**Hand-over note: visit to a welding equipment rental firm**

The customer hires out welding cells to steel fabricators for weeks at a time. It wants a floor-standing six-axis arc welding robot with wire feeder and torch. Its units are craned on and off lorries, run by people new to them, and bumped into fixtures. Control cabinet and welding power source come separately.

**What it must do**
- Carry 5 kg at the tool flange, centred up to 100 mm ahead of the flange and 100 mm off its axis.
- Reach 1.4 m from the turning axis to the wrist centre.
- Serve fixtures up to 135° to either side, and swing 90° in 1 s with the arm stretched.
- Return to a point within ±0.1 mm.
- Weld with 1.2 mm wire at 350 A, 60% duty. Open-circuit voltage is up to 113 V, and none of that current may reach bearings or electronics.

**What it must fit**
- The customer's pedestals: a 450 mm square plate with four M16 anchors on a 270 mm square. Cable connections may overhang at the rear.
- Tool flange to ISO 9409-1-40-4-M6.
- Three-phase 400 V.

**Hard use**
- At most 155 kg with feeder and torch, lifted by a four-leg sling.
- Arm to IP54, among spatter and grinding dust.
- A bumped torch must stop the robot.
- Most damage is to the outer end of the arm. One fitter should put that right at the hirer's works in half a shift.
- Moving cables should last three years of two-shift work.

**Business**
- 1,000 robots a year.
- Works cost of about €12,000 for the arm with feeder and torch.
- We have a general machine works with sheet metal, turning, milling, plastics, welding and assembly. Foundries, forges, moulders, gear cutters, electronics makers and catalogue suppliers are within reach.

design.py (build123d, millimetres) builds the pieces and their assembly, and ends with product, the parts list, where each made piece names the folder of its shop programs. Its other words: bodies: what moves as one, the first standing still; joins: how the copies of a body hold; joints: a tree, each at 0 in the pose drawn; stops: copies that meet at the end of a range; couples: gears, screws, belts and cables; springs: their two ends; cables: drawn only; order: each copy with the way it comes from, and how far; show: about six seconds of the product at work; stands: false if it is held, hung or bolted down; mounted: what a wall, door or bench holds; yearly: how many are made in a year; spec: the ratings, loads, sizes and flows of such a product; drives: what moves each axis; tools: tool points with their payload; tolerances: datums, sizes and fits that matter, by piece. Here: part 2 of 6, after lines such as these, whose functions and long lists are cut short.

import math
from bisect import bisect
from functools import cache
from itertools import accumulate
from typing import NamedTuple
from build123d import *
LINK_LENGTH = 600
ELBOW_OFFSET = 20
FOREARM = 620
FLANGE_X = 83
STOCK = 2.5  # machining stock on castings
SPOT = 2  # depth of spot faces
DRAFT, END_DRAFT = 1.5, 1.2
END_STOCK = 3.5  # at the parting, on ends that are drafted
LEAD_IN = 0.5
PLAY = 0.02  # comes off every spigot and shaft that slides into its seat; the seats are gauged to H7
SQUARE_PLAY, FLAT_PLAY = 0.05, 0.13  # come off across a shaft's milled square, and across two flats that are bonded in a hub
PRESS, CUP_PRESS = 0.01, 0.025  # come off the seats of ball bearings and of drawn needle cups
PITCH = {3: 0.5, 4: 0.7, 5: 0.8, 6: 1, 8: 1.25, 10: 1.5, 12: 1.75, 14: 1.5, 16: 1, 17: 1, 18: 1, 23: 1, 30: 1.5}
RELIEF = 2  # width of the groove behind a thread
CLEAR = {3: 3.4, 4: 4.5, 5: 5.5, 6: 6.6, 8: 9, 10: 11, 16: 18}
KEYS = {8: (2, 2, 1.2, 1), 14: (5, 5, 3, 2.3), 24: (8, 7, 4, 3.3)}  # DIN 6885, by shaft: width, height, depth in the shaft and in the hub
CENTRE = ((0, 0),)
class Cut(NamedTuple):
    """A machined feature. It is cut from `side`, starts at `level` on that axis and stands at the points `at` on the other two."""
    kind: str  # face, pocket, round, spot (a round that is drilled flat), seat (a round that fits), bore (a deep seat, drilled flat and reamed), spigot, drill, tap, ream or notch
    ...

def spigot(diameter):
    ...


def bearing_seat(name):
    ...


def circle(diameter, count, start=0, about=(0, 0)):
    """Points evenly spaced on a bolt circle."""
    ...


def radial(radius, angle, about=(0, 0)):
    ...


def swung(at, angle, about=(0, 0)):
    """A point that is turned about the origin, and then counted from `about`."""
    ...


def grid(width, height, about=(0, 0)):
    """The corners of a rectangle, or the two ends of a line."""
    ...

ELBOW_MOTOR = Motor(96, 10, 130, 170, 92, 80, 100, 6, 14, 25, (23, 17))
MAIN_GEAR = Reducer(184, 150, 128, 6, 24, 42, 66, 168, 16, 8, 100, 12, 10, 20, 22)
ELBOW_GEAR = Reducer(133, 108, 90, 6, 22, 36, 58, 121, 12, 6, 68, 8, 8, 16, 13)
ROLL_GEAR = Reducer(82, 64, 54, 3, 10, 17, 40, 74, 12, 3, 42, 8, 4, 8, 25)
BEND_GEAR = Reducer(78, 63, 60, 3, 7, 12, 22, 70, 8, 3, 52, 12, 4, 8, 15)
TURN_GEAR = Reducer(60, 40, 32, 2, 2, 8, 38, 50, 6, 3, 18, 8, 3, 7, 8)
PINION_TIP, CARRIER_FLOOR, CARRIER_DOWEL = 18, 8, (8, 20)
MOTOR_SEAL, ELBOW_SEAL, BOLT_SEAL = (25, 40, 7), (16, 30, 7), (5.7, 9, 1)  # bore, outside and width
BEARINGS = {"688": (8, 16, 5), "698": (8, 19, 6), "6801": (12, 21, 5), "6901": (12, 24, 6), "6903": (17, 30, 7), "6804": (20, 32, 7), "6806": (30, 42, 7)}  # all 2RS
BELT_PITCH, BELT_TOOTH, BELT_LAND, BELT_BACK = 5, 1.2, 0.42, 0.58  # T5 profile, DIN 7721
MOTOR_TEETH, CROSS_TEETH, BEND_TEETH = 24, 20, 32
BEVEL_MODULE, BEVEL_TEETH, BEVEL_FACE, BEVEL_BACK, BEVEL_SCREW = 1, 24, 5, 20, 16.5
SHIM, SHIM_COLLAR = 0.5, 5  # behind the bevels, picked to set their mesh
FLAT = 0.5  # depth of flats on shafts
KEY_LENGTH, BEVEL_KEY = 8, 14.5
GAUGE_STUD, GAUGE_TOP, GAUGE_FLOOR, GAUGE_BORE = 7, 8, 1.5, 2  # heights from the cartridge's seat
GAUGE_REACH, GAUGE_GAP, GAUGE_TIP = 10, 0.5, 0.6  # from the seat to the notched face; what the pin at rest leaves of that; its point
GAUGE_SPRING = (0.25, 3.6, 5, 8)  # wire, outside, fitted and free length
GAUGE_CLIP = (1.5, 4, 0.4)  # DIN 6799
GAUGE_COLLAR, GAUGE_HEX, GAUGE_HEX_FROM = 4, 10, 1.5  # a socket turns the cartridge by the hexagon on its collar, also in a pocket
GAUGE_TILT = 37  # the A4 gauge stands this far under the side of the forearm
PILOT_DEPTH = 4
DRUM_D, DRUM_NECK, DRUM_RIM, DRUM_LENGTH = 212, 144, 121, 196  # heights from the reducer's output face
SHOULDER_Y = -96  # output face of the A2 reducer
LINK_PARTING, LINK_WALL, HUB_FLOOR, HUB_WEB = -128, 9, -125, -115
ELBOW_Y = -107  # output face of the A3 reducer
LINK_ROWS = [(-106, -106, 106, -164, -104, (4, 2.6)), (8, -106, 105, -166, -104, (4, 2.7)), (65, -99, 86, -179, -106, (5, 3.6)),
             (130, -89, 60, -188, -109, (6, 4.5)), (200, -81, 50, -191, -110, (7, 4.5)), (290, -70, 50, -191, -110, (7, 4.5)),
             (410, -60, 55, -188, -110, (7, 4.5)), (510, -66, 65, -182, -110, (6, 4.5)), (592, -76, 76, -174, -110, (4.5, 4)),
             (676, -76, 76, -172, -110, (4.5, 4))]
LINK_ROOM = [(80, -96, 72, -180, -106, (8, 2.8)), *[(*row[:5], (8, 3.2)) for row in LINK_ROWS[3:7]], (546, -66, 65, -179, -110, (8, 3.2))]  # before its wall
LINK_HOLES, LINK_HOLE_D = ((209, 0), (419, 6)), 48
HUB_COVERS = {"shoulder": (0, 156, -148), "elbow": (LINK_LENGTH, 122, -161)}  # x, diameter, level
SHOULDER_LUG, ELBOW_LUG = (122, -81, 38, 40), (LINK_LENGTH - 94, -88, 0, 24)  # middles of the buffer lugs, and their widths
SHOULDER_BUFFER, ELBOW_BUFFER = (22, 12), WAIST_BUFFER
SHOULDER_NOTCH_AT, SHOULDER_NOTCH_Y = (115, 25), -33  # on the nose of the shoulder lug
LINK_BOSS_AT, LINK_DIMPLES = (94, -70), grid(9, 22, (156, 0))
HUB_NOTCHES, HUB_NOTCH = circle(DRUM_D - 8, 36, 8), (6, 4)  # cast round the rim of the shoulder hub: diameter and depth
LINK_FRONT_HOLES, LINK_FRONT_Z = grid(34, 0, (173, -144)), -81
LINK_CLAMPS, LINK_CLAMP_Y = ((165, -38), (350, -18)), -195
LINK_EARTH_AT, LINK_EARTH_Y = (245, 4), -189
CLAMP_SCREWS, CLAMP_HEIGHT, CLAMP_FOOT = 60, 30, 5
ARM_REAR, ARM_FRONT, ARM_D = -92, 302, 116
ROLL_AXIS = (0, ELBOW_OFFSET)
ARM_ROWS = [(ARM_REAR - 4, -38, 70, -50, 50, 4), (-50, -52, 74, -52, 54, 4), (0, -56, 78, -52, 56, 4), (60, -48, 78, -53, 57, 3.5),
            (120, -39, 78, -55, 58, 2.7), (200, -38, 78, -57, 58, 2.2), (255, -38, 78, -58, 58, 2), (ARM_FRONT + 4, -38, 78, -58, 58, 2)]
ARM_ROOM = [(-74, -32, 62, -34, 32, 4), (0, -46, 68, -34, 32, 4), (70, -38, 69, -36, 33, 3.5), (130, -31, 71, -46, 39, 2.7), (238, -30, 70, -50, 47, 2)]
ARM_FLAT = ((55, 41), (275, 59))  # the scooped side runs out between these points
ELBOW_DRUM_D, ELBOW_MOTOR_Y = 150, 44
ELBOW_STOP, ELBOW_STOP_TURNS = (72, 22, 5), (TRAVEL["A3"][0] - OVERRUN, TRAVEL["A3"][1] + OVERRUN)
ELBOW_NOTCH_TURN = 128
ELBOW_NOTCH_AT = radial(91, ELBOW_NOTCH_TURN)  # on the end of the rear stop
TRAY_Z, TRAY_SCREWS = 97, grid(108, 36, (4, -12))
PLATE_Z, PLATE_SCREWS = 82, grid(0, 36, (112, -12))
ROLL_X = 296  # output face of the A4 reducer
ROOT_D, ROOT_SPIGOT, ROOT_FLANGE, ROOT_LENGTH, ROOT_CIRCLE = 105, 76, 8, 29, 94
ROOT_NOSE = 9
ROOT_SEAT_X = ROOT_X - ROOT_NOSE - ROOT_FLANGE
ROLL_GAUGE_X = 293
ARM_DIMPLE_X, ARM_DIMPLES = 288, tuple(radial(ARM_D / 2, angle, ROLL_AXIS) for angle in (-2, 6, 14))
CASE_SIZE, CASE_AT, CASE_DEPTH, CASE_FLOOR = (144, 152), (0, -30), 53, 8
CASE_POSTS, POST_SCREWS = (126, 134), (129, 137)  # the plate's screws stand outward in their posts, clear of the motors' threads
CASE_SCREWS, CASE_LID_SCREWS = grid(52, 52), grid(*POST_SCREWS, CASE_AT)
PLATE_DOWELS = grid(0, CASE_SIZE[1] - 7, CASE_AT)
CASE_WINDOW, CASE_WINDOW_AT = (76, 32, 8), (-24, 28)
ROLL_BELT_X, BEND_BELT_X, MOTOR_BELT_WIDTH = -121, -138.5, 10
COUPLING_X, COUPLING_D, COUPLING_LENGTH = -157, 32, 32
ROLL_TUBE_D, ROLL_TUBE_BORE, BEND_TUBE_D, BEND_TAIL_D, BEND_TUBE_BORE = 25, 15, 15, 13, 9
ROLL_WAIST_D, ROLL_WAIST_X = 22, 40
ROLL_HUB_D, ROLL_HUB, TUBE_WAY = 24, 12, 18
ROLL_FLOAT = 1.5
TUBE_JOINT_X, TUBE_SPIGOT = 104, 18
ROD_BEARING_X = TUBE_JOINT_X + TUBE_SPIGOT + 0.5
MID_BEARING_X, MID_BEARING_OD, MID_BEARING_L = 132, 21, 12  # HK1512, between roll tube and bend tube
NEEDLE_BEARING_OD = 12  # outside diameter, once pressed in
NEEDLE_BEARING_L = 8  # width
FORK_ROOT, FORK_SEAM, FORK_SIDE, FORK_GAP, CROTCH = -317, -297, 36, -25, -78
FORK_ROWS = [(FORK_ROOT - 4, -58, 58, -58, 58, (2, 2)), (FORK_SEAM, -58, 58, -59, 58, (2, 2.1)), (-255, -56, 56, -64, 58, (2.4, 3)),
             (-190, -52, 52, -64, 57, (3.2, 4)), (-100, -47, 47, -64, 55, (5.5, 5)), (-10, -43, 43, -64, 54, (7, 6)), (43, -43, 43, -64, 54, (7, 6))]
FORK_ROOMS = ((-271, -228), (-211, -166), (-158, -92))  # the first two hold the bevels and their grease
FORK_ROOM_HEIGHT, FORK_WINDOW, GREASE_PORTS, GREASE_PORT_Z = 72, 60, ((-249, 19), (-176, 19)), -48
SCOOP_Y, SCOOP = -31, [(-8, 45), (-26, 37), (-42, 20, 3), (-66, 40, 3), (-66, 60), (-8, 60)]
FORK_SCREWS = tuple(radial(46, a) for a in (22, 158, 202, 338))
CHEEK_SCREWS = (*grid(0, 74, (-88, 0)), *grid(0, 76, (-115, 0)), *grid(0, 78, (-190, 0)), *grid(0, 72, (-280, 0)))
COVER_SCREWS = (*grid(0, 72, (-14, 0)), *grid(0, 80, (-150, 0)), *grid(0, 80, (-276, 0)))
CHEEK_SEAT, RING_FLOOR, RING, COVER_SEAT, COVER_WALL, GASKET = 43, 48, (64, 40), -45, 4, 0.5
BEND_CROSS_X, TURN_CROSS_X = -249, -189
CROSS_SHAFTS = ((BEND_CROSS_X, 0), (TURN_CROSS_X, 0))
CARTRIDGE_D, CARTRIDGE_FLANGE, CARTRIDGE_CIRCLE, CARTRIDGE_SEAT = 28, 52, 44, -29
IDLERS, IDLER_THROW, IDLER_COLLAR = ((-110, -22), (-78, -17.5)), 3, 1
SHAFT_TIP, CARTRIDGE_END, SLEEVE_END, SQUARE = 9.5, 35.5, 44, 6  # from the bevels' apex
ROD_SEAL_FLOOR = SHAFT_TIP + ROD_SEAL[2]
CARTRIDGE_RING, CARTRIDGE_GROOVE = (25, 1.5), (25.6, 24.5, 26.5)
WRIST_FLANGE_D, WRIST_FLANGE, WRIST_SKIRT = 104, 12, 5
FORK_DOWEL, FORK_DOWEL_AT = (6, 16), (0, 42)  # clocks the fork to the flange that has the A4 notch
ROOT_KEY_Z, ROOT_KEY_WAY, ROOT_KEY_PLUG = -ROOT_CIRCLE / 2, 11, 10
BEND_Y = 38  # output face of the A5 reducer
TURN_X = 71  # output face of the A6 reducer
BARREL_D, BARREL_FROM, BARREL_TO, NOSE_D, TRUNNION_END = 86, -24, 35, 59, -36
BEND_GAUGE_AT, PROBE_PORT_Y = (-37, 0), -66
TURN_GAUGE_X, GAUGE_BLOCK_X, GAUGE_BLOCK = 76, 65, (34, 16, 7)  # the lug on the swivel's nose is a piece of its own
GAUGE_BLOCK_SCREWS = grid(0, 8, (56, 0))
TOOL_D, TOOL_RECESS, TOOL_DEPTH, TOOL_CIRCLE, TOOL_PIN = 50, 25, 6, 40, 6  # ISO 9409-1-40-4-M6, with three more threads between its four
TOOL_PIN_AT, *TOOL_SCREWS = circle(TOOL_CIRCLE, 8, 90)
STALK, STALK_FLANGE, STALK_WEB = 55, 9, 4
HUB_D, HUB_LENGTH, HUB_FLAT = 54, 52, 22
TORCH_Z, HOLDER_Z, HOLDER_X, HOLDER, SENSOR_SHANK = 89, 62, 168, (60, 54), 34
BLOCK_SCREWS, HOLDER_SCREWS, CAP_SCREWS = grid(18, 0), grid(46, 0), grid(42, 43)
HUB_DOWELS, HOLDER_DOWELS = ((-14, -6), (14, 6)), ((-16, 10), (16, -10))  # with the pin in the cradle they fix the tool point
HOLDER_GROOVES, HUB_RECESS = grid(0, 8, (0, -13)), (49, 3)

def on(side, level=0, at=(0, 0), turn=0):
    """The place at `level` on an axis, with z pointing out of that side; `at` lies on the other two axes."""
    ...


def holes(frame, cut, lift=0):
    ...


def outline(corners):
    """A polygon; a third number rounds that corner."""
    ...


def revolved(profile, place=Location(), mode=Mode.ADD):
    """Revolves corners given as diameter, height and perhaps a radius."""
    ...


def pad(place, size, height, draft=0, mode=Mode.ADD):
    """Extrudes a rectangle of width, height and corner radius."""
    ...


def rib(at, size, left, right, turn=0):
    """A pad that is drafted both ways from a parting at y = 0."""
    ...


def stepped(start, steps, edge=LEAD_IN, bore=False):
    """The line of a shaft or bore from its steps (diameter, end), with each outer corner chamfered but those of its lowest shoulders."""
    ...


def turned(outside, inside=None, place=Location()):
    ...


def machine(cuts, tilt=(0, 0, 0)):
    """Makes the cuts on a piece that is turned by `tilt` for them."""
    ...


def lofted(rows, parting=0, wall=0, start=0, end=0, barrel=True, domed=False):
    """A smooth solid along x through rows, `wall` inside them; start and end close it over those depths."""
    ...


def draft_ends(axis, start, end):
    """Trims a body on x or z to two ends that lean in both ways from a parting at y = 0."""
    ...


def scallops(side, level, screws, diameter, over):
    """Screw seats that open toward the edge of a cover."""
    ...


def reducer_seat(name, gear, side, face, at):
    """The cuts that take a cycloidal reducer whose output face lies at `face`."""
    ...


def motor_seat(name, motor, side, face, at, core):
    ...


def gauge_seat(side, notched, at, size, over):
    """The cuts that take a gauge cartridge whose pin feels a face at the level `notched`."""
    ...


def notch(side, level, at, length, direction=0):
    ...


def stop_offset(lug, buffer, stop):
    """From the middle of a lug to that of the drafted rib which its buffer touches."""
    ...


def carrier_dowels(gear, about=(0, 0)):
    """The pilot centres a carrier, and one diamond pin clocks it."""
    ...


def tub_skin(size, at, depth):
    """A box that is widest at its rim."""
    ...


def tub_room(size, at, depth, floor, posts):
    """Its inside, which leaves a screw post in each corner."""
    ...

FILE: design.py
# ================================================================ link arm
def hub_cuts(name, gear, face):
    x, cover, level = HUB_COVERS[name]
    at, web = (x, 0), gear.out_circle - 28
    return {
        f"{name} face": Cut("round", "+Y", face + PILOT_DEPTH, (at,), gear.flange + 2 * gear.screw + 10, over=STOCK + 1, core=web),
        f"{name} carrier seat": Cut("seat", "+Y", face + PILOT_DEPTH, (at,), gear.output, PILOT_DEPTH, core=web),
        f"{name} carrier holes": Cut("drill", "+Y", face, circle(gear.out_circle, gear.out_screws, 0, at), CLEAR[gear.out_screw], face - LINK_PARTING + 1),
        f"{name} carrier dowels": Cut("ream", "+Y", face, tuple((u, -v) for u, v in carrier_dowels(gear, at)), CARRIER_DOWEL[0], CARRIER_DOWEL[1] / 2),
        f"{name} cover recess": Cut("round", "-Y", level, (at,), cover + 1, over=36, core=cover - 30),
        f"{name} screw seats": Cut("round", "-Y", HUB_FLOOR, (at,), gear.out_circle + 22, over=5, island=gear.out_circle - 22),
        f"{name} cover threads": Cut("tap", "-Y", level, circle(cover - 11, 4, 45, at), 5, 10),
    }


def lug_cuts(name, lug, buffer):
    x, y, z, width = lug
    return {
        f"{name} front buffer seat": Cut("round", "-Z", z - width / 2, ((x, y),), buffer[0] + 2, over=4),
        f"{name} rear buffer seat": Cut("round", "+Z", z + width / 2, ((x, y),), buffer[0] + 2, over=4),
        f"{name} buffer thread": Cut("tap", "+Z", z + width / 2, ((x, y),), 8, width + 3),
    }


ELBOW_MOUTH_Y = ELBOW_Y + ELBOW_GEAR.case_from
ELBOW_GAUGE_AT = (LINK_LENGTH + ELBOW_NOTCH_AT[1], -ELBOW_NOTCH_AT[0])  # where the arm's notch is with the elbow square
LINK_CUTS = {
    "tooling holes": Cut("drill", "+Y", HUB_WEB, (*grid(32, 32), *grid(0, 18, (LINK_LENGTH, 0))), 8, 18),
    **hub_cuts("shoulder", MAIN_GEAR, SHOULDER_Y),
    **hub_cuts("elbow", ELBOW_GEAR, ELBOW_Y),
    "clamp pads": Cut("pocket", "-Y", LINK_CLAMP_Y, LINK_CLAMPS, (40, 92, 10), over=STOCK + 1),
    "clamp threads": Cut("tap", "-Y", LINK_CLAMP_Y, tuple(p for at in LINK_CLAMPS for p in grid(0, CLAMP_SCREWS, at)), 5, 8.5),
    "earth seat": Cut("round", "-Y", LINK_EARTH_Y, (LINK_EARTH_AT,), 16, over=4),
    "earth thread": Cut("tap", "-Y", LINK_EARTH_Y, (LINK_EARTH_AT,), 6, 11),
    "nose face": Cut("pocket", "+Y", SHOULDER_NOTCH_Y, (SHOULDER_NOTCH_AT,), (30, 26, 6), over=STOCK),
    "zeroing notch": notch("+Y", SHOULDER_NOTCH_Y, SHOULDER_NOTCH_AT, 20, -math.degrees(math.atan2(*SHOULDER_NOTCH_AT[::-1]))),
    "dimples": Cut("drill", "+Y", -109, LINK_DIMPLES, 4, 2, over=2),
    **gauge_seat("-Y", ELBOW_MOUTH_Y, ELBOW_GAUGE_AT, 18, 22),
    **lug_cuts("shoulder", SHOULDER_LUG, SHOULDER_BUFFER),
    **lug_cuts("elbow", ELBOW_LUG, ELBOW_BUFFER),
    "front threads": Cut("tap", "-Z", LINK_FRONT_Z, LINK_FRONT_HOLES, 6, 13, over=6),
}


@cache
def link_skin():
    with BuildPart() as link:
        add(lofted(LINK_ROWS, LINK_PARTING, start=-LINK_ROWS[0][0], end=LINK_ROWS[-1][0] - LINK_LENGTH, domed=True))
        for (x, cover, _), d, face, gear in zip(HUB_COVERS.values(), (DRUM_D - 8, ELBOW_DRUM_D - 4), (SHOULDER_Y, ELBOW_Y), (MAIN_GEAR, ELBOW_GEAR)):
            top = face + PILOT_DEPTH + STOCK
            revolved([(0, LINK_PARTING + 1), (d + 1, LINK_PARTING + 1), (d - 1, top), (0, top)], on("+Y", 0, (x, 0), 180 * (x > 0)))
            revolved([(0, LINK_PARTING - 1), (cover - 26, LINK_PARTING - 1, 3), (cover - 21, -200), (0, -200)], on("+Y", 0, (x, 0)), Mode.SUBTRACT)
            revolved([(0, HUB_WEB), (gear.out_circle - 28, HUB_WEB, 4), (gear.out_circle - 26, top), (0, top)], on("+Y", 0, (x, 0)), Mode.SUBTRACT)
        rim = SHOULDER_Y + PILOT_DEPTH
        extrude([(on("+Y", rim + STOCK, at) * round_blank(HUB_NOTCH[0])).face() for at in HUB_NOTCHES], -HUB_NOTCH[1] - STOCK, taper=3, mode=Mode.SUBTRACT)
        for (x, y, z, width), length, nose in ((SHOULDER_LUG, 29, 13), (ELBOW_LUG, 31, 12)):
            pad(on("+Y", LINK_PARTING + 2, (x, z)), (length, width + 6, 6), y + nose - LINK_PARTING, DRAFT)
        x, y, z, width = SHOULDER_LUG
        pad(on("+Y", -116, (x + 2, z - 10)), (48, width + 16, 14), 17, 28)  # blends the lug into the link
        pad(on("+Y", y + 12, (SHOULDER_NOTCH_AT[0] + 3, SHOULDER_NOTCH_AT[1] + 2)), (18, 20, 6), SHOULDER_NOTCH_Y + SPOT - y - 12, 3)
        pad(on("+Y", LINK_PARTING + 2, LINK_BOSS_AT), (18, 20, 8), 27, 3)
        for side, turn, height in (("+Y", ELBOW_NOTCH_TURN - 90, 24), ("-Y", 90 - ELBOW_NOTCH_TURN, 4)):  # ear of the A3 gauge
            pad(on(side, LINK_PARTING, ELBOW_GAUGE_AT, -turn) * Pos(-7, 0), (42, 28, 13), height, DRAFT)
        for at in LINK_CLAMPS:
            pad(on("-Y", -135, at), (28, 80, 8), -135 - LINK_CLAMP_Y + STOCK, DRAFT)
    return link.part


@cache
def link_room():
    with BuildPart() as room:
        add(lofted(LINK_ROOM, -145, LINK_WALL, 10, 10, False))
        for at in LINK_HOLES:
            revolved([(0, -135), (LINK_HOLE_D + 1, -135), (LINK_HOLE_D - 2, -60), (0, -60)], on("+Y", 0, at))
    return room.part


def make_link_arm():
    with BuildPart() as link:
        add(link_skin())
        add(link_room(), mode=Mode.SUBTRACT)
        machine(LINK_CUTS)
    return link.part


# ================================================================ arm
ELBOW_SUMP, ELBOW_WALL = 15, 10
ELBOW_WALL_Y = ELBOW_Y + ELBOW_GEAR.length + ELBOW_SUMP  # the wall that keeps the reducer's oil from the wrist shafts
ELBOW_PORTS = grid(60, 0, (0, ELBOW_WALL_Y - ELBOW_SUMP / 2))  # with the forearm upright, the lower fills and the upper gives the level
ARM_CUTS = {
    "elbow mouth": Cut("face", "-Y", ELBOW_MOUTH_Y, ((18, 10),), (ELBOW_DRUM_D + 80, ELBOW_DRUM_D + 24), over=STOCK + 1),
    "zeroing notch": notch("-Y", ELBOW_MOUTH_Y, ELBOW_NOTCH_AT, 10, ELBOW_NOTCH_TURN),
    **reducer_seat("elbow", ELBOW_GEAR, "-Y", ELBOW_Y, (0, 0)),
    "oil wall": Cut("round", "-Y", ELBOW_WALL_Y, CENTRE, ELBOW_GEAR.body - 4, over=ELBOW_SUMP - 4),
    "input shaft hole": Cut("drill", "-Y", ELBOW_WALL_Y, CENTRE, ELBOW_SEAL[0] + 2, ELBOW_WALL + 3),
    "seal seat": Cut("seat", "-Y", ELBOW_WALL_Y, CENTRE, *ELBOW_SEAL[1:]),
    "elbow motor face": Cut("pocket", "+Y", ELBOW_MOTOR_Y, CENTRE, (108, 108, 10), over=STOCK + 1, core=60),
    **motor_seat("elbow", ELBOW_MOTOR, "+Y", ELBOW_MOTOR_Y, (0, 0), 60),
    **{f"dimple {k}": Cut("round", "+Y", y, ((ARM_DIMPLE_X, z),), 3, 1, over=1) for k, (y, z) in enumerate(ARM_DIMPLES, 1)},
    "wrist face": Cut("face", "+X", ARM_FRONT, (ROLL_AXIS,), (ARM_D + 4, ARM_D + 4), over=END_STOCK + 1),
    "wrist mouth": Cut("round", "+X", ARM_FRONT, (ROLL_AXIS,), ROOT_D + 2, ARM_FRONT - ROOT_SEAT_X, core=ROOT_SPIGOT - 2 * STOCK),
    "root seat": Cut("seat", "+X", ROOT_SEAT_X, (ROLL_AXIS,), ROOT_SPIGOT, 15, core=ROOT_SPIGOT - 2 * STOCK),
    "root threads": Cut("tap", "+X", ROOT_SEAT_X, circle(ROOT_CIRCLE, 16, 0, ROLL_AXIS), 6, 14),
    "rear face": Cut("face", "-X", ARM_REAR, ((-25, 22),), (160, 128), over=END_STOCK + 1),
    "tube hole": Cut("round", "-X", ARM_REAR, (ROLL_AXIS,), 28, 22),
    "tube bearing seat": Cut("seat", "-X", ARM_REAR, (ROLL_AXIS,), *bearing_seat("6804")),
    "case threads": Cut("tap", "-X", ARM_REAR, tuple((y, z + ELBOW_OFFSET) for y, z in CASE_SCREWS), 6, 16),
    "case dowels": Cut("ream", "-X", ARM_REAR, grid(64, 0, ROLL_AXIS), 4, 6),
    "tray pads": Cut("face", "+Z", TRAY_Z, ((4, -12),), (140, 64), over=STOCK + 2),
    "tray threads": Cut("tap", "+Z", TRAY_Z, TRAY_SCREWS, 8, 16),
    "plate pad": Cut("pocket", "+Z", PLATE_Z, ((112, -12),), (40, 76, 10), over=STOCK + 2),
    "plate threads": Cut("tap", "+Z", PLATE_Z, PLATE_SCREWS, 6, 14),
    "oil port faces": Cut("round", "-Z", -62, ELBOW_PORTS, 22, over=14),
    "oil ports": Cut("tap", "-Z", -62, ELBOW_PORTS, 14, 26),
}
# The A4 gauge is cut with the arm turned about x; the roll axis then lies at these y and z
ARM_TILT, TILTED_AXIS = (GAUGE_TILT, 0, 0), radial(ELBOW_OFFSET, 90 + GAUGE_TILT)
ARM_GAUGE_CUTS = gauge_seat("+Y", TILTED_AXIS[0] + WRIST_FLANGE_D / 2, (ROLL_GAUGE_X, TILTED_AXIS[1]), 20, 3)


@cache
def arm_skin():
    mouth = ELBOW_MOUTH_Y - STOCK
    with BuildPart() as arm:
        add(lofted(ARM_ROWS))
        revolved([(0, -8), (28, -8), (11, SPOT), (0, SPOT)], holes(Rot(*ARM_TILT).inverse(), ARM_GAUGE_CUTS["gauge seat"])[0] * Rot(0, 0, 180))
        draft_ends("X", ARM_REAR - END_STOCK, ARM_FRONT + END_STOCK)
        extrude(outline([(-120, ARM_FLAT[0][1]), (*ARM_FLAT[0], 200), ARM_FLAT[1], (ARM_FLAT[1][0], 80), (-120, 80)]), 100, both=True, mode=Mode.SUBTRACT)
        revolved([(0, mouth), (ELBOW_DRUM_D - 2, mouth), (ELBOW_DRUM_D + 2, 0.5), (ELBOW_DRUM_D - 4, 6), (100, 22), (0, 22)], on("+Y"))
        pad(on("+Y", 10), (ELBOW_MOTOR.square + 5, ELBOW_MOTOR.square + 5, 12), ELBOW_MOTOR_Y + STOCK - 10, DRAFT)
        for x in sorted({x for x, _ in TRAY_SCREWS}):
            rib((x, TRAY_Z - 20), (26, 47, 5), 18, 42)
        rib((PLATE_SCREWS[0][0], PLATE_Z - 12), (26, 31, 5), 18, 42)
        for turn, side in zip(ELBOW_STOP_TURNS, (1, -1)):
            rib(swung((ELBOW_LUG[0] - LINK_LENGTH + 18, side * stop_offset(ELBOW_LUG, ELBOW_BUFFER, ELBOW_STOP)), turn), ELBOW_STOP, 2, -mouth - 0.5, turn)
        rib((ARM_REAR + 11, 67), (26, 22, 4), 4, 38)  # web under the rear stop
    return arm.part


@cache
def arm_rooms():
    seat, floor, gear = ROOT_SEAT_X + STOCK, ELBOW_WALL_Y - ELBOW_Y - STOCK, ELBOW_GEAR
    with BuildPart() as tunnel:
        add(lofted(ARM_ROOM, start=6, end=6, barrel=False))
        revolved([(0, 225), (ROOT_SPIGOT - 5, 225), (ROOT_SPIGOT - 5, seat), (ROOT_D - 3, seat, 2), (ROOT_D - 3, ARM_FRONT + 10), (0, ARM_FRONT + 10)], on("+X", 0, ROLL_AXIS))
        revolved([(0, 15), (68, 15), (66, 55), (0, 55)], on("+Y"))
        revolved([(0, -10), (gear.body + 24, -10), (gear.body + 12, ELBOW_WALL, 5), (0, ELBOW_WALL)], on("+Y", ELBOW_WALL_Y, turn=90), Mode.SUBTRACT)
    with BuildPart() as sump:
        revolved([(0, -4), (gear.flange - 2, -4), (gear.flange - 3, gear.seat - STOCK, 2), (gear.body - 5, gear.seat - STOCK),
                  (gear.body - 7, floor, 2), (0, floor)], on("+Y", ELBOW_Y))
    return [tunnel.part, sump.part]


def make_arm_housing():
    with BuildPart() as arm:
        add(arm_skin())
        add(arm_rooms(), mode=Mode.SUBTRACT)
        machine(ARM_CUTS)
        machine(ARM_GAUGE_CUTS, ARM_TILT)
    return arm.part


CASE_SIDE = CASE_SIZE[0] / 2 - STOCK
CASE_CUTS = {
    "arm face": Cut("face", "-Z", 0, (CASE_AT,), CASE_SIZE, over=STOCK),
    "tube hole": Cut("round", "-Z", 0, CENTRE, 28, CASE_FLOOR + 1),
    "screw holes": Cut("drill", "-Z", 0, CASE_SCREWS, CLEAR[6], CASE_FLOOR + 1),
    "dowel holes": Cut("ream", "-Z", 0, grid(64, 0), 4, CASE_FLOOR + 1),
    "plate face": Cut("face", "+Z", CASE_DEPTH, (CASE_AT,), CASE_SIZE, over=STOCK),
    "screw seats": Cut("round", "+Z", CASE_FLOOR - SPOT, CASE_SCREWS, 14, over=SPOT + 1),
    "plate threads": Cut("tap", "+Z", CASE_DEPTH, CASE_LID_SCREWS, 5, 14),
    "plate dowels": Cut("ream", "+Z", CASE_DEPTH, PLATE_DOWELS, 3, 6),
    "lid face": Cut("face", "+X", CASE_SIDE, ((CASE_AT[1], CASE_DEPTH / 2),), (CASE_SIZE[1], CASE_DEPTH), over=STOCK),
    "belt window": Cut("pocket", "+X", CASE_SIDE, (CASE_WINDOW_AT,), CASE_WINDOW, 9),
    "lid threads": Cut("tap", "+X", CASE_SIDE, grid(90, 26, CASE_WINDOW_AT), 4, 9),
}


def case_skin():
    return tub_skin(CASE_SIZE, CASE_AT, CASE_DEPTH)


def case_room():
    return tub_room(CASE_SIZE, CASE_AT, CASE_DEPTH, CASE_FLOOR, CASE_POSTS)


def make_belt_housing():
    with BuildPart() as case:
        add(case_skin())
        add(case_room(), mode=Mode.SUBTRACT)
        machine(CASE_CUTS)
    return case.part


# ================================================================ wrist castings
@cache
def wrist_skin(wall=0):
    """Fork, cheek and cover are cut from this one body."""
    return lofted(FORK_ROWS, wall=wall, end=FORK_ROWS[-1][0] - wall)


TUBE_SHOULDER_X, ROD_SHOULDER_X = (x - BEVEL_BACK + SHIM - SHIM_COLLAR for x in (BEND_CROSS_X, TURN_CROSS_X))  # the bearings of tube and rod stop here
TUBE_BEARING_X, LOCK_RING_X = TUBE_SHOULDER_X - BEARINGS["6801"][2], ROD_SHOULDER_X - BEARINGS["688"][2]
IDLER_SCREWS = tuple((x - IDLER_THROW, z) for x, z in IDLERS)

FORK_CUTS = {
    "cheek face": Cut("pocket", "+Y", FORK_SIDE, ((FORK_SEAM + 125, 0),), (250, 124, 10), over=26),
    "cheek threads": Cut("tap", "+Y", FORK_SIDE, CHEEK_SCREWS, 5, 11),
    "cheek dowels": Cut("ream", "+Y", FORK_SIDE, grid(0, 52, (-85, 0)), 4, 6),
    "trunnion face": Cut("round", "+Y", FORK_GAP, CENTRE, 96, over=STOCK + 1),
    "trunnion hole": Cut("round", "+Y", FORK_GAP, CENTRE, 38, 15),
    "trunnion bearing seat": Cut("seat", "+Y", FORK_GAP, CENTRE, *bearing_seat("6806")),
    "cover face": Cut("pocket", "-Y", -FORK_SIDE, ((FORK_SEAM + 176, 0),), (352, 124, 10), over=26),
    "cartridge recesses": Cut("round", "-Y", -FORK_SIDE, CROSS_SHAFTS, CARTRIDGE_FLANGE + 1, FORK_SIDE + CARTRIDGE_SEAT),
    "cartridge seats": Cut("seat", "-Y", CARTRIDGE_SEAT, CROSS_SHAFTS, CARTRIDGE_D, 12),
    "cartridge threads": Cut("tap", "-Y", CARTRIDGE_SEAT, tuple(p for at in CROSS_SHAFTS for p in circle(CARTRIDGE_CIRCLE, 4, 45, at)), 3, 10),
    "cover threads": Cut("tap", "-Y", -FORK_SIDE, COVER_SCREWS, 4, 13),
    "idler threads": Cut("tap", "-Y", -FORK_SIDE, IDLER_SCREWS, 4, 12.5),
    **gauge_seat("-Y", BARREL_FROM, BEND_GAUGE_AT, 16, 3),
    "root face": Cut("face", "-X", FORK_ROOT, CENTRE, (ARM_D + 4, ARM_D + 4), over=END_STOCK + 1),
    "flange seat": Cut("seat", "-X", FORK_ROOT, CENTRE, WRIST_FLANGE_D, 3),
    "flange holes": Cut("drill", "-X", FORK_ROOT + 3, FORK_SCREWS, CLEAR[6], 18),
    "flange dowel": Cut("ream", "-X", FORK_ROOT + 3, (FORK_DOWEL_AT,), FORK_DOWEL[0], FORK_DOWEL[1] / 2 + 1),
    "key way thread": Cut("tap", "-X", FORK_ROOT + 3, ((0, ROOT_KEY_Z),), ROOT_KEY_PLUG, FORK_SEAM - FORK_ROOT),
    "tube hole": Cut("drill", "-X", FORK_ROOT + 3, CENTRE, 18.5, 48),
    "spacer room": Cut("round", "-X", FORK_ROOT + 3, CENTRE, 22.5, TUBE_BEARING_X - FORK_ROOT - 4),
    "tube bearing seat": Cut("seat", "-X", TUBE_BEARING_X - 1, CENTRE, bearing_seat("6801")[0], BEARINGS["6801"][2] + 1),
    "lock ring thread": Cut("tap", "-X", FORK_ROOMS[0][1], CENTRE, 18, 7.5, over=1),
    "rod hole": Cut("drill", "-X", LOCK_RING_X, CENTRE, 13.5, 10),
    "rod bearing seat": Cut("bore", "-X", LOCK_RING_X, CENTRE, *bearing_seat("688")),
    "grease port seats": Cut("round", "-Z", GREASE_PORT_Z, GREASE_PORTS, 17, over=8),
    "grease ports": Cut("tap", "-Z", GREASE_PORT_Z, GREASE_PORTS, 14, 19),
    "key groove": Cut("pocket", "-Z", ROOT_KEY_Z + ROOT_KEY_WAY / 2, (((FORK_SEAM + CROTCH) / 2 + 3, 0),), (CROTCH - FORK_SEAM + 6, ROOT_KEY_WAY, 4), over=17),
}


@cache
def fork_skin():
    side = FORK_SIDE + STOCK
    with BuildPart() as fork:
        add(wrist_skin())
        draft_ends("X", FORK_ROOT - END_STOCK, 60)
        for corners in ([(FORK_SEAM + 1, 80), (FORK_SEAM + 3, side, 2), (CROTCH - 1, side), (CROTCH + 1, FORK_GAP + STOCK - 1, 14), (60, FORK_GAP + STOCK - 1), (60, 80)],
                        [(FORK_SEAM + 1, -80), (FORK_SEAM + 3, -side, 2), (60, -side), (60, -80)]):
            extrude(outline(corners), 70, both=True, mode=Mode.SUBTRACT)
        for way in (1, -1):
            extrude(on("+Y", SCOOP_Y) * outline([(x, way * z, *r) for x, z, *r in SCOOP]), 12, taper=-2, mode=Mode.SUBTRACT)
    return fork.part


@cache
def fork_rooms():
    """A room for each bevel pair and a dry one, open toward the cheek."""
    rooms = []
    for rear, front in FORK_ROOMS:
        with BuildPart() as room:
            at = ((rear + front) / 2, 0)
            pad(on("+Y", -21, at), (front - rear, FORK_ROOM_HEIGHT, 10), 42)
            fillet(room.edges().group_by(Axis.Y)[0] + room.edges().group_by(Axis.Y)[-1], 5)
            pad(on("+Y", 10, at), (front - rear - 4, FORK_WINDOW, 8), 34)
        rooms.append(room.part)
    return rooms


def make_wrist_fork():
    with BuildPart() as fork:
        add(fork_skin())
        add(fork_rooms(), mode=Mode.SUBTRACT)
        machine(FORK_CUTS)
    return fork.part


def head_room(side, joint):
    """Clears the heads of the fork screws, outside the sealed rooms."""
    return Cut("pocket", side, joint, ((FORK_SEAM - 2, 0),), (18, 50, 4), 48.5 - abs(joint))


CHEEK_HOLLOWS = (((-256, 0), (52, 54, 10)), ((-188.5, 0), (41, 54, 10)), ((-128, 0), (56, 54, 10)))  # one over each room: the ribs between them part the rooms
HOLLOW_ROOF, LABEL_Y, LABEL_AT, LABEL = 49, 54.5, (-148, 0), (112, 30, 4)
JACKING_CIRCLE, JACKING_TURN = 28, 60
CHEEK_CUTS = {
    "joint face": Cut("face", "-Y", FORK_SIDE, ((-127, 0),), (344, 110), over=STOCK),
    "head room": head_room("-Y", FORK_SIDE),
    "output seat": Cut("seat", "-Y", FORK_SIDE, CENTRE, BEND_GEAR.output, BEND_Y - FORK_SIDE),
    "output holes": Cut("drill", "-Y", BEND_Y, circle(BEND_GEAR.out_circle, BEND_GEAR.out_screws), CLEAR[4], 17),
    "screw holes": Cut("drill", "-Y", FORK_SIDE, CHEEK_SCREWS, CLEAR[5], 18),
    "dowel holes": Cut("ream", "-Y", FORK_SIDE, FORK_CUTS["cheek dowels"].at, 4, 20),
    "screw ring": Cut("round", "+Y", RING_FLOOR, CENTRE, RING[0], over=8, island=RING[1]),
    "screw seats": scallops("+Y", CHEEK_SEAT, CHEEK_SCREWS, 11, 12),
    "slot": Cut("pocket", "+Y", FORK_SIDE - 1, ((-57, 0),), (15, 34, 7.5), over=22),
    "jacking threads": Cut("tap", "+Y", 54, circle(JACKING_CIRCLE, 2, JACKING_TURN), 4, 8, over=2),
}


def wrist_side(joint, out):
    """What lies of the wrist beyond a joint face."""
    with BuildPart() as side:
        add(wrist_skin())
        extrude(outline([(FORK_SEAM + 0.5, joint), (60, joint), (60, out), (FORK_SEAM + 1.5, out)]), 70, both=True, mode=Mode.INTERSECT)
    return side.part


@cache
def cheek_skin():
    with BuildPart() as cheek:
        add(wrist_side(FORK_SIDE - STOCK, 70))
        pad(on("+Y", LABEL_Y, LABEL_AT), LABEL, 6, -10, mode=Mode.SUBTRACT)  # recess for the name plate
        wave = [(-11, 0), (-5, 4, 6), (5, -4, 6), (11, 0)]  # the bead between the jacking threads
        bead = outline([(x, y + way * 1.5, *r) for way in (1, -1) for x, y, *r in wave[::way]])
        extrude(on("+Y", RING_FLOOR + 5, turn=-JACKING_TURN) * bead, 2, taper=10)
    return cheek.part


@cache
def cheek_rooms():
    """The hollows between the screw rails."""
    rooms = []
    for at, size in CHEEK_HOLLOWS:
        with BuildPart() as room:
            pad(on("+Y", FORK_SIDE - 4, at), size, HOLLOW_ROOF - FORK_SIDE + 4, 3)
            fillet(room.edges().group_by(Axis.Y)[-1], 3)
        rooms.append(room.part)
    return rooms


def make_wrist_cheek():
    with BuildPart() as cheek:
        add(cheek_skin())
        add(cheek_rooms(), mode=Mode.SUBTRACT)
        machine(CHEEK_CUTS)
    return cheek.part


COVER_Y = -FORK_SIDE - GASKET
COVER_CUTS = {
    "joint face": Cut("face", "+Y", COVER_Y, ((-127, 0),), (344, 116), over=STOCK),
    "head room": head_room("+Y", COVER_Y),
    "screw holes": Cut("drill", "+Y", COVER_Y, COVER_SCREWS, CLEAR[4], 12),
    "screw seats": scallops("-Y", COVER_SEAT, COVER_SCREWS, 9, 19),
    "probe port face": Cut("round", "-Y", PROBE_PORT_Y, (BEND_GAUGE_AT,), 25, over=3),
    "probe port": Cut("tap", "-Y", PROBE_PORT_Y, (BEND_GAUGE_AT,), 14, 10),
}
IDLER_BAY = [(-142, -33, 12), (-126, -41.5, 12), (-92, -41.5, 40), (-46, -30, 40)]
BELT_ROOM = [(FORK_SEAM + 13, -31, 5), (-250, -33), *IDLER_BAY, (34, -29, 26), (34, 29, 26), (-14, 29), (-140, 33), (-250, 33), (FORK_SEAM + 13, 31, 5)]


@cache
def cover_skin():
    with BuildPart() as cover:
        add(wrist_side(COVER_Y + STOCK, -70))
        pad(on("-Y", COVER_Y + STOCK, (IDLERS[0][0], -27)), (46, 41, 14), 26, 2)  # over the bend belt's idler
        pad(on("-Y", COVER_Y + STOCK, (-210, 48)), (56, 19, 7), 13, 3)  # the ridge on its upper edge
    return cover.part


@cache
def cover_room():
    with BuildPart() as room:
        add(wrist_skin(COVER_WALL))
        extrude(on("-Y", COVER_Y + 3) * outline(BELT_ROOM), 32, taper=2, mode=Mode.INTERSECT)
        pad(on("-Y", COVER_Y + 3, (IDLERS[0][0], -24)), (38, 36, 14), 22.5, 2)
    return room.part


def make_wrist_cover():
    with BuildPart() as cover:
        add(cover_skin())
        add(cover_room(), mode=Mode.SUBTRACT)
        machine(COVER_CUTS)
    return cover.part


NOSE_X = TURN_X - TURN_GEAR.seat
GAUGE_BLOCK_Y = TOOL_D / 2 + GAUGE_REACH - GAUGE_BLOCK[2]
SWIVEL_CUTS = {
    "barrel face": Cut("face", "+Y", BARREL_TO, CENTRE, (BARREL_D + 2, BARREL_D + 2), over=STOCK),
    "flange room": Cut("round", "+Y", BARREL_TO, CENTRE, BEND_GEAR.flange + 1, BARREL_TO - BEND_Y + BEND_GEAR.seat, core=50),
    "bend reducer seat": Cut("seat", "+Y", BEND_Y - BEND_GEAR.seat, CENTRE, BEND_GEAR.body, 11, core=50),
    "bend reducer threads": Cut("tap", "+Y", BEND_Y - BEND_GEAR.seat, circle(BEND_GEAR.circle, BEND_GEAR.screws, 22.5), 3, 8),
    "bevel room": Cut("round", "+Y", 0, CENTRE, 36, BEVEL_BACK, over=1),
    "sleeve hole": Cut("drill", "+Y", -BEVEL_BACK, CENTRE, 20.5, 20),
    "inner bearing seat": Cut("seat", "+Y", -BEVEL_BACK, CENTRE, *bearing_seat("6901")),
    "trunnion end": Cut("face", "-Y", TRUNNION_END, CENTRE, (40, 40), over=STOCK),
    "trunnion": Cut("spigot", "-Y", TRUNNION_END, CENTRE, BARREL_D + 6, FORK_GAP - TRUNNION_END, island=spigot(BEARINGS["6806"][0])),
    "barrel end": Cut("round", "-Y", BARREL_FROM, CENTRE, BARREL_D + 6, over=1, island=33),
    "outer bearing seat": Cut("seat", "-Y", TRUNNION_END, CENTRE, *bearing_seat("6901")),
    "zeroing notch": notch("-Y", BARREL_FROM, BEND_GAUGE_AT, 6),
    "nose face": Cut("face", "+X", NOSE_X, CENTRE, (NOSE_D + 14, NOSE_D + 14), over=STOCK + 1),
    "turn reducer seat": Cut("seat", "+X", NOSE_X, CENTRE, TURN_GEAR.body, 32),
    "bevel way": Cut("round", "+X", NOSE_X - 32, CENTRE, 38, 25),
    "turn reducer threads": Cut("tap", "+X", NOSE_X, circle(TURN_GEAR.circle, TURN_GEAR.screws, 30), 3, 9),
    "gauge block seat": Cut("pocket", "+Y", GAUGE_BLOCK_Y, ((NOSE_X - 7, 0),), (22, GAUGE_BLOCK[1] + PLAY, 3), over=4),
    "gauge block threads": Cut("tap", "+Y", GAUGE_BLOCK_Y, GAUGE_BLOCK_SCREWS, 3, 7),
    "grease port": Cut("tap", "-X", -BARREL_D / 2 + 1, ((-6, 0),), 14, 22, over=2),
}


@cache
def swivel_casting():
    end, top = TRUNNION_END - STOCK, BARREL_TO + STOCK
    with BuildPart() as swivel:
        revolved([(0, end), (35, end), (36, BARREL_FROM - STOCK, 3), (BARREL_D - 1, BARREL_FROM - STOCK), (BARREL_D + 0.5, 0), (BARREL_D - 1, top), (0, top)], on("+Y", turn=180))
        revolved([(0, 20), (NOSE_D - 10, 20), (NOSE_D - 10, 46), (NOSE_D, 49, 2), (NOSE_D, NOSE_X + 4), (0, NOSE_X + 4)], on("+X"))
        pad(on("+Y", 10, (NOSE_X - 10, 0)), (32, GAUGE_BLOCK[1] + 8, 3), GAUGE_BLOCK_Y - 7, DRAFT)  # the gauge block lies in a slot of this pad
        draft_ends("X", -BARREL_D, NOSE_X + STOCK)
        revolved([(0, 0), (52, 0, 6), (56, top), (0, top)], on("+Y"), Mode.SUBTRACT)
    return swivel.part


def make_swivel_housing():
    with BuildPart() as swivel:
        add(swivel_casting())
        machine(SWIVEL_CUTS)
    return swivel.part


# ================================================================ turned pieces
class Turned(NamedTuple):
    outside: list
    inside: list = None
    cuts: dict = {}


def flat(diameter, z, length=7, side="+X"):
    return Cut("pocket", side, int(side[0] + "1") * (diameter / 2 - FLAT), ((0, z),), (diameter + 8, length, 3), over=FLAT + 0.5)


def driving_flats(diameter, start, length):
    """Two flats that run out at a tube's end; its hub is bonded on them."""
    return {name: flat(diameter - FLAT_PLAY, start + length / 2, abs(length), side) for name, side in (("first flat", "+X"), ("second flat", "-X"))}


def keyway(z, side="-X"):
    """For the key of an 8 mm shaft."""
    width, _, depth, _ = KEYS[8]
    return Cut("pocket", side, int(side[0] + "4"), ((0, z),), (width, KEY_LENGTH, width / 2), depth)


def stud(m, length):
    """The line of a thread that ends in a relief groove under its shoulder."""
    root = round(m - 1.5 * PITCH[m], 1)
    return [(root, -length), (m, (m - root) / 2 - length), (m, -RELIEF), (root, -RELIEF), (root, 0)]


def grooved(line, root, start, end):
    """The line of a shaft with a square groove."""
    k = bisect([z for _, z in line], start)
    return [*line[:k], (line[k][0], start), (root, start), (root, end), (line[k][0], end), *line[k:]]


def from_lathe(piece):
    with BuildPart() as part:
        turned(piece.outside, piece.inside)
        machine(piece.cuts)
    return part.part


def pitch_radius(teeth):
    return teeth * BELT_PITCH / (2 * math.pi)


def tip_diameter(teeth):
    return round(2 * (pitch_radius(teeth) - BELT_LAND), 2)


def groove_corners(teeth):
    """A T5 gap without backlash: its flanks are those of the belt's tooth."""
    tip = tip_diameter(teeth) / 2
    return [(tip + 2, -2.05), (tip + 2, 2.05), (tip - 2.1, 0.57, 0.76), (tip - 2.1, -0.57, 0.76)]


def cut_grooves(teeth, start, width):
    groove = outline(groove_corners(teeth))
    extrude([(Pos(0, 0, start) * Rot(0, 0, 360 * k / teeth) * groove).face() for k in range(teeth)], width, mode=Mode.SUBTRACT)


# The three nested wrist shafts run along z as they do along the arm's x
ROLL_HUB_X, ROLL_TAIL_X = ROLL_X - ROLL_GEAR.length - ROLL_HUB - 4, ROLL_BELT_X - 7
ROLL_TUBE_BORES = [(16 - CUP_PRESS, ROLL_BELT_X + 4), (ROLL_TUBE_BORE, TUBE_JOINT_X - 6), (MID_BEARING_OD - 0.5, MID_BEARING_X),
                   (MID_BEARING_OD - CUP_PRESS, MID_BEARING_X + MID_BEARING_L), (MID_BEARING_OD + 0.5, ROLL_HUB_X + ROLL_HUB)]
ROLL_TUBE = Turned(stepped(ROLL_TAIL_X, [(20 - PLAY, ARM_REAR + 7 + ROLL_FLOAT), (ROLL_WAIST_D, ROLL_WAIST_X), (ROLL_TUBE_D, ROLL_HUB_X), (ROLL_HUB_D - PLAY, ROLL_HUB_X + ROLL_HUB)]),
                   [(16.6, ROLL_TAIL_X), *stepped(ROLL_TAIL_X + LEAD_IN, ROLL_TUBE_BORES, 0, True)], driving_flats(ROLL_HUB_D, ROLL_HUB_X + 1, ROLL_HUB + 1))
TUBE_TAIL_X, TUBE_TIP_X = BEND_BELT_X - 17, FOREARM + BEND_CROSS_X - ROD_SEAL_FLOOR
BEND_TUBE_TAIL = Turned(stepped(TUBE_TAIL_X, [(12 - PLAY, ROLL_BELT_X + 6), (BEND_TAIL_D, TUBE_JOINT_X), (NEEDLE_BEARING_OD, TUBE_JOINT_X + TUBE_SPIGOT)], 0.3),
                        [(BEND_TUBE_BORE, TUBE_TAIL_X), (BEND_TUBE_BORE, TUBE_JOINT_X + TUBE_SPIGOT)])
TUBE_SOCKET_X = ROD_BEARING_X + NEEDLE_BEARING_L
BEND_TUBE = Turned(stepped(TUBE_JOINT_X, [(BEND_TUBE_D, FOREARM + TUBE_BEARING_X), (12 - PLAY, TUBE_TIP_X)], 0.3),
                   [*stepped(TUBE_JOINT_X, [(NEEDLE_BEARING_OD - CUP_PRESS, TUBE_SOCKET_X), (BEND_TUBE_BORE, TUBE_TIP_X)], 0.3, True)[:3],
                    (BEND_TUBE_BORE, TUBE_SOCKET_X), (BEND_TUBE_BORE, TUBE_TIP_X)],
                   driving_flats(12, FOREARM + BEND_CROSS_X - BEVEL_BACK, 12))
TURN_ROD = Turned(stepped(COUPLING_X - 10, [(8, FOREARM + TURN_CROSS_X - SHAFT_TIP)]), None, {"bevel keyway": keyway(FOREARM + TURN_CROSS_X - BEVEL_KEY, "+X")})
ROOT_HOUSING = Turned(stepped(0, [(ROLL_GEAR.flange, ROOT_NOSE), (ROOT_D, ROOT_NOSE + ROOT_FLANGE), (ROOT_SPIGOT - PLAY, ROOT_LENGTH)]),
                      stepped(0, [(ROLL_GEAR.body, ROOT_LENGTH)], bore=True), {
    "arm screw holes": Cut("drill", "-Z", ROOT_NOSE, circle(ROOT_CIRCLE, 16), CLEAR[6], ROOT_FLANGE + 1),
    "reducer threads": Cut("tap", "-Z", 0, circle(ROLL_GEAR.circle, ROLL_GEAR.screws, 15), 3, 8)})
WRIST_DISC = Turned(stepped(-2 - WRIST_SKIRT, [(spigot(WRIST_FLANGE_D), WRIST_FLANGE - 2)]),
                    stepped(-2 - WRIST_SKIRT, [(ROOT_CIRCLE, -2), (ROLL_GEAR.output, 0), (TUBE_WAY, WRIST_FLANGE - 2)], bore=True), {
    "output holes": Cut("drill", "+Z", WRIST_FLANGE - 2, circle(ROLL_GEAR.out_circle, ROLL_GEAR.out_screws), CLEAR[4], WRIST_FLANGE),
    "counterbores": Cut("round", "+Z", WRIST_FLANGE - 2, circle(ROLL_GEAR.out_circle, ROLL_GEAR.out_screws), 8, 4.5),
    "fork threads": Cut("tap", "+Z", WRIST_FLANGE - 2, FORK_SCREWS, 6, WRIST_FLANGE + 2),
    "fork dowel": Cut("ream", "+Z", WRIST_FLANGE - 2, (FORK_DOWEL_AT,), FORK_DOWEL[0], FORK_DOWEL[1] / 2),
    "key way": Cut("pocket", "+Z", WRIST_FLANGE - 2, ((0, ROOT_KEY_Z - 4),), (ROOT_KEY_WAY - 2, ROOT_KEY_WAY + 6, 4), WRIST_FLANGE + WRIST_SKIRT + 0.5)})
DISC_TILT, DISC_NOTCH = (0, 0, GAUGE_TILT), {"zeroing notch": notch("+X", WRIST_FLANGE_D / 2, (0, ROLL_GAUGE_X - ROLL_X), 4, 90)}
BEARING_SPACER = Turned(stepped(0, [(22.3, TUBE_BEARING_X - FORK_ROOT - 6), (20.8, TUBE_BEARING_X - FORK_ROOT - 3)], 0.2), stepped(0, [(18, TUBE_BEARING_X - FORK_ROOT - 3)], 0.2, True))
LOCK_NOSE, LOCK_LENGTH = 3.5, 9.5
LOCK_RING = Turned(stepped(0, [(15.8, LOCK_NOSE), (18, LOCK_LENGTH)], 0.3), stepped(0, [(13, LOCK_LENGTH)], 0.2, True),
                   {"key slots": Cut("pocket", "+Z", LOCK_LENGTH, CENTRE, (24, 3, 1.5), 1.5)})
IDLER_HEIGHT, IDLER_WEB = IDLER_COLLAR + BEARINGS["6903"][2], 4
ECCENTRIC = Turned(stepped(0, [(20, IDLER_COLLAR), (BEARINGS["6903"][0] + PRESS, IDLER_HEIGHT)], 0.3), None, {
    "screw hole": Cut("drill", "+Z", IDLER_HEIGHT, ((-IDLER_THROW, 0),), CLEAR[4], IDLER_HEIGHT + 0.5),
    "counterbore": Cut("round", "+Z", IDLER_HEIGHT, ((-IDLER_THROW, 0),), 7.5, IDLER_HEIGHT - IDLER_WEB),
    "spanner holes": Cut("drill", "+Z", IDLER_HEIGHT, grid(0, 8, (3.5, 0)), 2.5, 4)})
CARTRIDGE = Turned(grooved(stepped(BEVEL_BACK, [(CARTRIDGE_D - PLAY, -CARTRIDGE_SEAT), (CARTRIDGE_FLANGE, 3 - CARTRIDGE_SEAT), (26, CARTRIDGE_END)]), *CARTRIDGE_GROOVE),
                   stepped(BEVEL_BACK, [(19 - PRESS, BEVEL_BACK + 6), (16, CARTRIDGE_END - 6), (19 - PRESS, CARTRIDGE_END)], 0.3, True),
                   {"screw holes": Cut("drill", "+Z", 3 - CARTRIDGE_SEAT, circle(CARTRIDGE_CIRCLE, 4, 45), CLEAR[3], 4)})
CROSS_SHAFT = Turned(stepped(SHAFT_TIP, [(8 - PLAY, CARTRIDGE_END + 20)]), None,
                     {"bevel keyway": keyway(BEVEL_KEY), "pulley keyway": keyway(CARTRIDGE_END + 10)})
SLEEVE = Turned(stepped(SHAFT_TIP, [(12 - PLAY, -TRUNNION_END), (14.5, SLEEVE_END - 7), (tip_diameter(CROSS_TEETH), SLEEVE_END)], 0.3),
                stepped(SHAFT_TIP, [(8.5, SLEEVE_END - 6.5), (13, SLEEVE_END - 5), (16 - PRESS, SLEEVE_END)], 0.3, True), driving_flats(12, BEVEL_BACK, -12))
BEND_HUB_Y = BEND_Y - BEND_GEAR.length - 4.5
BEND_SHAFT = Turned(stepped(-24, [(8 - PLAY, SLEEVE_END + 9.5)], 0.3), None, {
    "reducer keyway": keyway(-18.5),
    "square, first pair": Cut("pocket", "+Z", SLEEVE_END + 9.5, grid(SQUARE - SQUARE_PLAY + 8, 0), (8, 16, 3.5), 9.5),
    "square, second pair": Cut("pocket", "+Z", SLEEVE_END + 9.5, grid(0, SQUARE - SQUARE_PLAY + 8), (16, 8, 3.5), 9.5),
    "end thread": Cut("tap", "+Z", SLEEVE_END + 9.5, CENTRE, 3, 9)})
BEND_PULLEY = Turned(stepped(0, [(11, 0.8), (20, 3.5), (tip_diameter(BEND_TEETH), 10)], 0.3), [(SQUARE, 0), (SQUARE, 10)], {
    "windows": Cut("pocket", "+Z", 10, grid(0, 29), (18, 8, 4), 6.7),
    "spanner holes": Cut("drill", "+Z", 10, grid(32, 0), 4, 8)})
TOOL_BACK, TOOL_WEB = TURN_X - FLANGE_X, 2.8  # the screws' heads lie under the floor of the recess
TOOL_FLANGE = Turned(stepped(TOOL_BACK - 1.5, [(TOOL_D - PLAY, 0)]),
                     stepped(TOOL_BACK - 1.5, [(TURN_GEAR.output, TOOL_BACK), (10, -TOOL_DEPTH), (TOOL_RECESS, 0)], 0.3, True), {
    "output holes": Cut("drill", "+Z", -TOOL_DEPTH, circle(TURN_GEAR.out_circle, TURN_GEAR.out_screws), CLEAR[3], 1 - TOOL_DEPTH - TOOL_BACK),
    "counterbores": Cut("round", "+Z", TOOL_BACK + TOOL_WEB, circle(TURN_GEAR.out_circle, TURN_GEAR.out_screws), 6, over=-TOOL_DEPTH - TOOL_BACK - TOOL_WEB),
    "tool threads": Cut("tap", "+Z", 0, TOOL_SCREWS, 6, 3.5 - TOOL_BACK),
    "pin hole": Cut("ream", "+Z", 0, (TOOL_PIN_AT,), TOOL_PIN, 6),
    "zeroing notch": notch("+X", TOOL_D / 2, (0, TURN_GAUGE_X - FLANGE_X), 4, 90)})
GAUGE = Turned([*stud(6, GAUGE_STUD), *stepped(0, [(12, GAUGE_COLLAR), (9, GAUGE_TOP)])], None, {  # the dial gauge's holder goes on its nose
    "spring room": Cut("round", "+Z", GAUGE_TOP, CENTRE, 4, GAUGE_TOP - GAUGE_FLOOR),
    "pin bore": Cut("ream", "+Z", GAUGE_FLOOR, CENTRE, GAUGE_BORE, GAUGE_FLOOR + GAUGE_STUD + 0.5)})
PIN_D, PIN_POINT, PIN_HEAD, PIN_GROOVE = GAUGE_BORE - 0.03, GAUGE_GAP - GAUGE_REACH, GAUGE_FLOOR + GAUGE_SPRING[2], (-GAUGE_STUD - GAUGE_CLIP[2], GAUGE_CLIP[2] - GAUGE_STUD)
GAUGE_PIN = Turned([(GAUGE_TIP, PIN_POINT), (PIN_D, PIN_POINT + 1.3), (PIN_D, PIN_GROOVE[0]), *[(GAUGE_CLIP[0], z) for z in PIN_GROOVE], (PIN_D, PIN_GROOVE[1]),
                    (PIN_D, PIN_HEAD), (3.8, PIN_HEAD), (3.8, GAUGE_TOP)])
FEED_FOOT_PLATE, FEED_INSULATION, BUSH_D, BUSH_COLLAR = 6, 6, 9, 2
INSULATING_BUSH = Turned(stepped(-FEED_FOOT_PLATE - 5, [(BUSH_D - 0.1, 0), (15, BUSH_COLLAR)], 0.3), [(6.2, -FEED_FOOT_PLATE - 5), (6.2, BUSH_COLLAR)])
FEED_WALL, GEAR_BUSH_D = 16, 8
GEAR_BUSH = Turned(stepped(-FEED_WALL - 4, [(GEAR_BUSH_D - 0.1, 0), (11.5, BUSH_COLLAR)], 0.3), [(5.2, -FEED_WALL - 4), (5.2, BUSH_COLLAR)])
TORCH_STALK = Turned(stepped(1 - TOOL_DEPTH, [(TOOL_RECESS - PLAY, 0), (54, STALK_FLANGE), (22, STALK), (16 - PLAY, STALK + 16)]), None, {
    "flange holes": Cut("drill", "-Z", 0, TOOL_SCREWS, CLEAR[6], STALK_FLANGE + 1),
    "pin hole": Cut("ream", "-Z", 0, (TOOL_PIN_AT,), TOOL_PIN, STALK_FLANGE + 1),
    "counterbores": Cut("round", "+Z", STALK_FLANGE, TOOL_SCREWS, 11, STALK_FLANGE - STALK_WEB),
    "hub thread": Cut("tap", "+Z", STALK + 16, CENTRE, 8, 16),
    "hub flat": flat(16, STALK + 10)})
TORCH_HUB = Turned([(29, 0), (30, 0.5), (30, 4), (HUB_D, 16), (HUB_D, HUB_LENGTH - 1), (HUB_D - 2, HUB_LENGTH)],
                   stepped(0, [(16, 17), (CLEAR[8], 34), (16, HUB_LENGTH - HUB_RECESS[1]), (HUB_RECESS[0], HUB_LENGTH)], bore=True), {
    "key holes": Cut("drill", "+Z", HUB_LENGTH, TOOL_SCREWS, 8, 14),
    "block face": Cut("face", "+Y", HUB_FLAT, ((0, HUB_LENGTH / 2),), (36, HUB_LENGTH + 2), over=HUB_D / 2 - HUB_FLAT + 0.5),
    "block threads": Cut("tap", "+Y", HUB_FLAT, tuple((y, HOLDER_X - FLANGE_X - STALK + x) for x, y in BLOCK_SCREWS), 5, 9),
    "block dowels": Cut("ream", "+Y", HUB_FLAT, tuple((y, HOLDER_X - FLANGE_X - STALK + x) for x, y in HUB_DOWELS), 4, 6),
    "set screw seat": Cut("round", "+X", 15, ((0, 10),), 8, over=12),
    "set screw thread": Cut("tap", "+X", 15, ((0, 10),), 4, 9)})


def make_roll_tube():
    return from_lathe(ROLL_TUBE)


def make_bend_tube():
    return from_lathe(BEND_TUBE)


def make_turn_rod():
    return from_lathe(TURN_ROD)


def make_bend_tube_tail():
    return from_lathe(BEND_TUBE_TAIL)


def make_wrist_root_housing():
    return from_lathe(ROOT_HOUSING)


def make_wrist_flange():
    with BuildPart() as flange:
        add(from_lathe(WRIST_DISC))
        machine(DISC_NOTCH, DISC_TILT)
    return flange.part


def make_bearing_lock_ring():
    return from_lathe(LOCK_RING)


def make_idler_eccentric():
    return from_lathe(ECCENTRIC)


def make_bearing_spacer():
    return from_lathe(BEARING_SPACER)
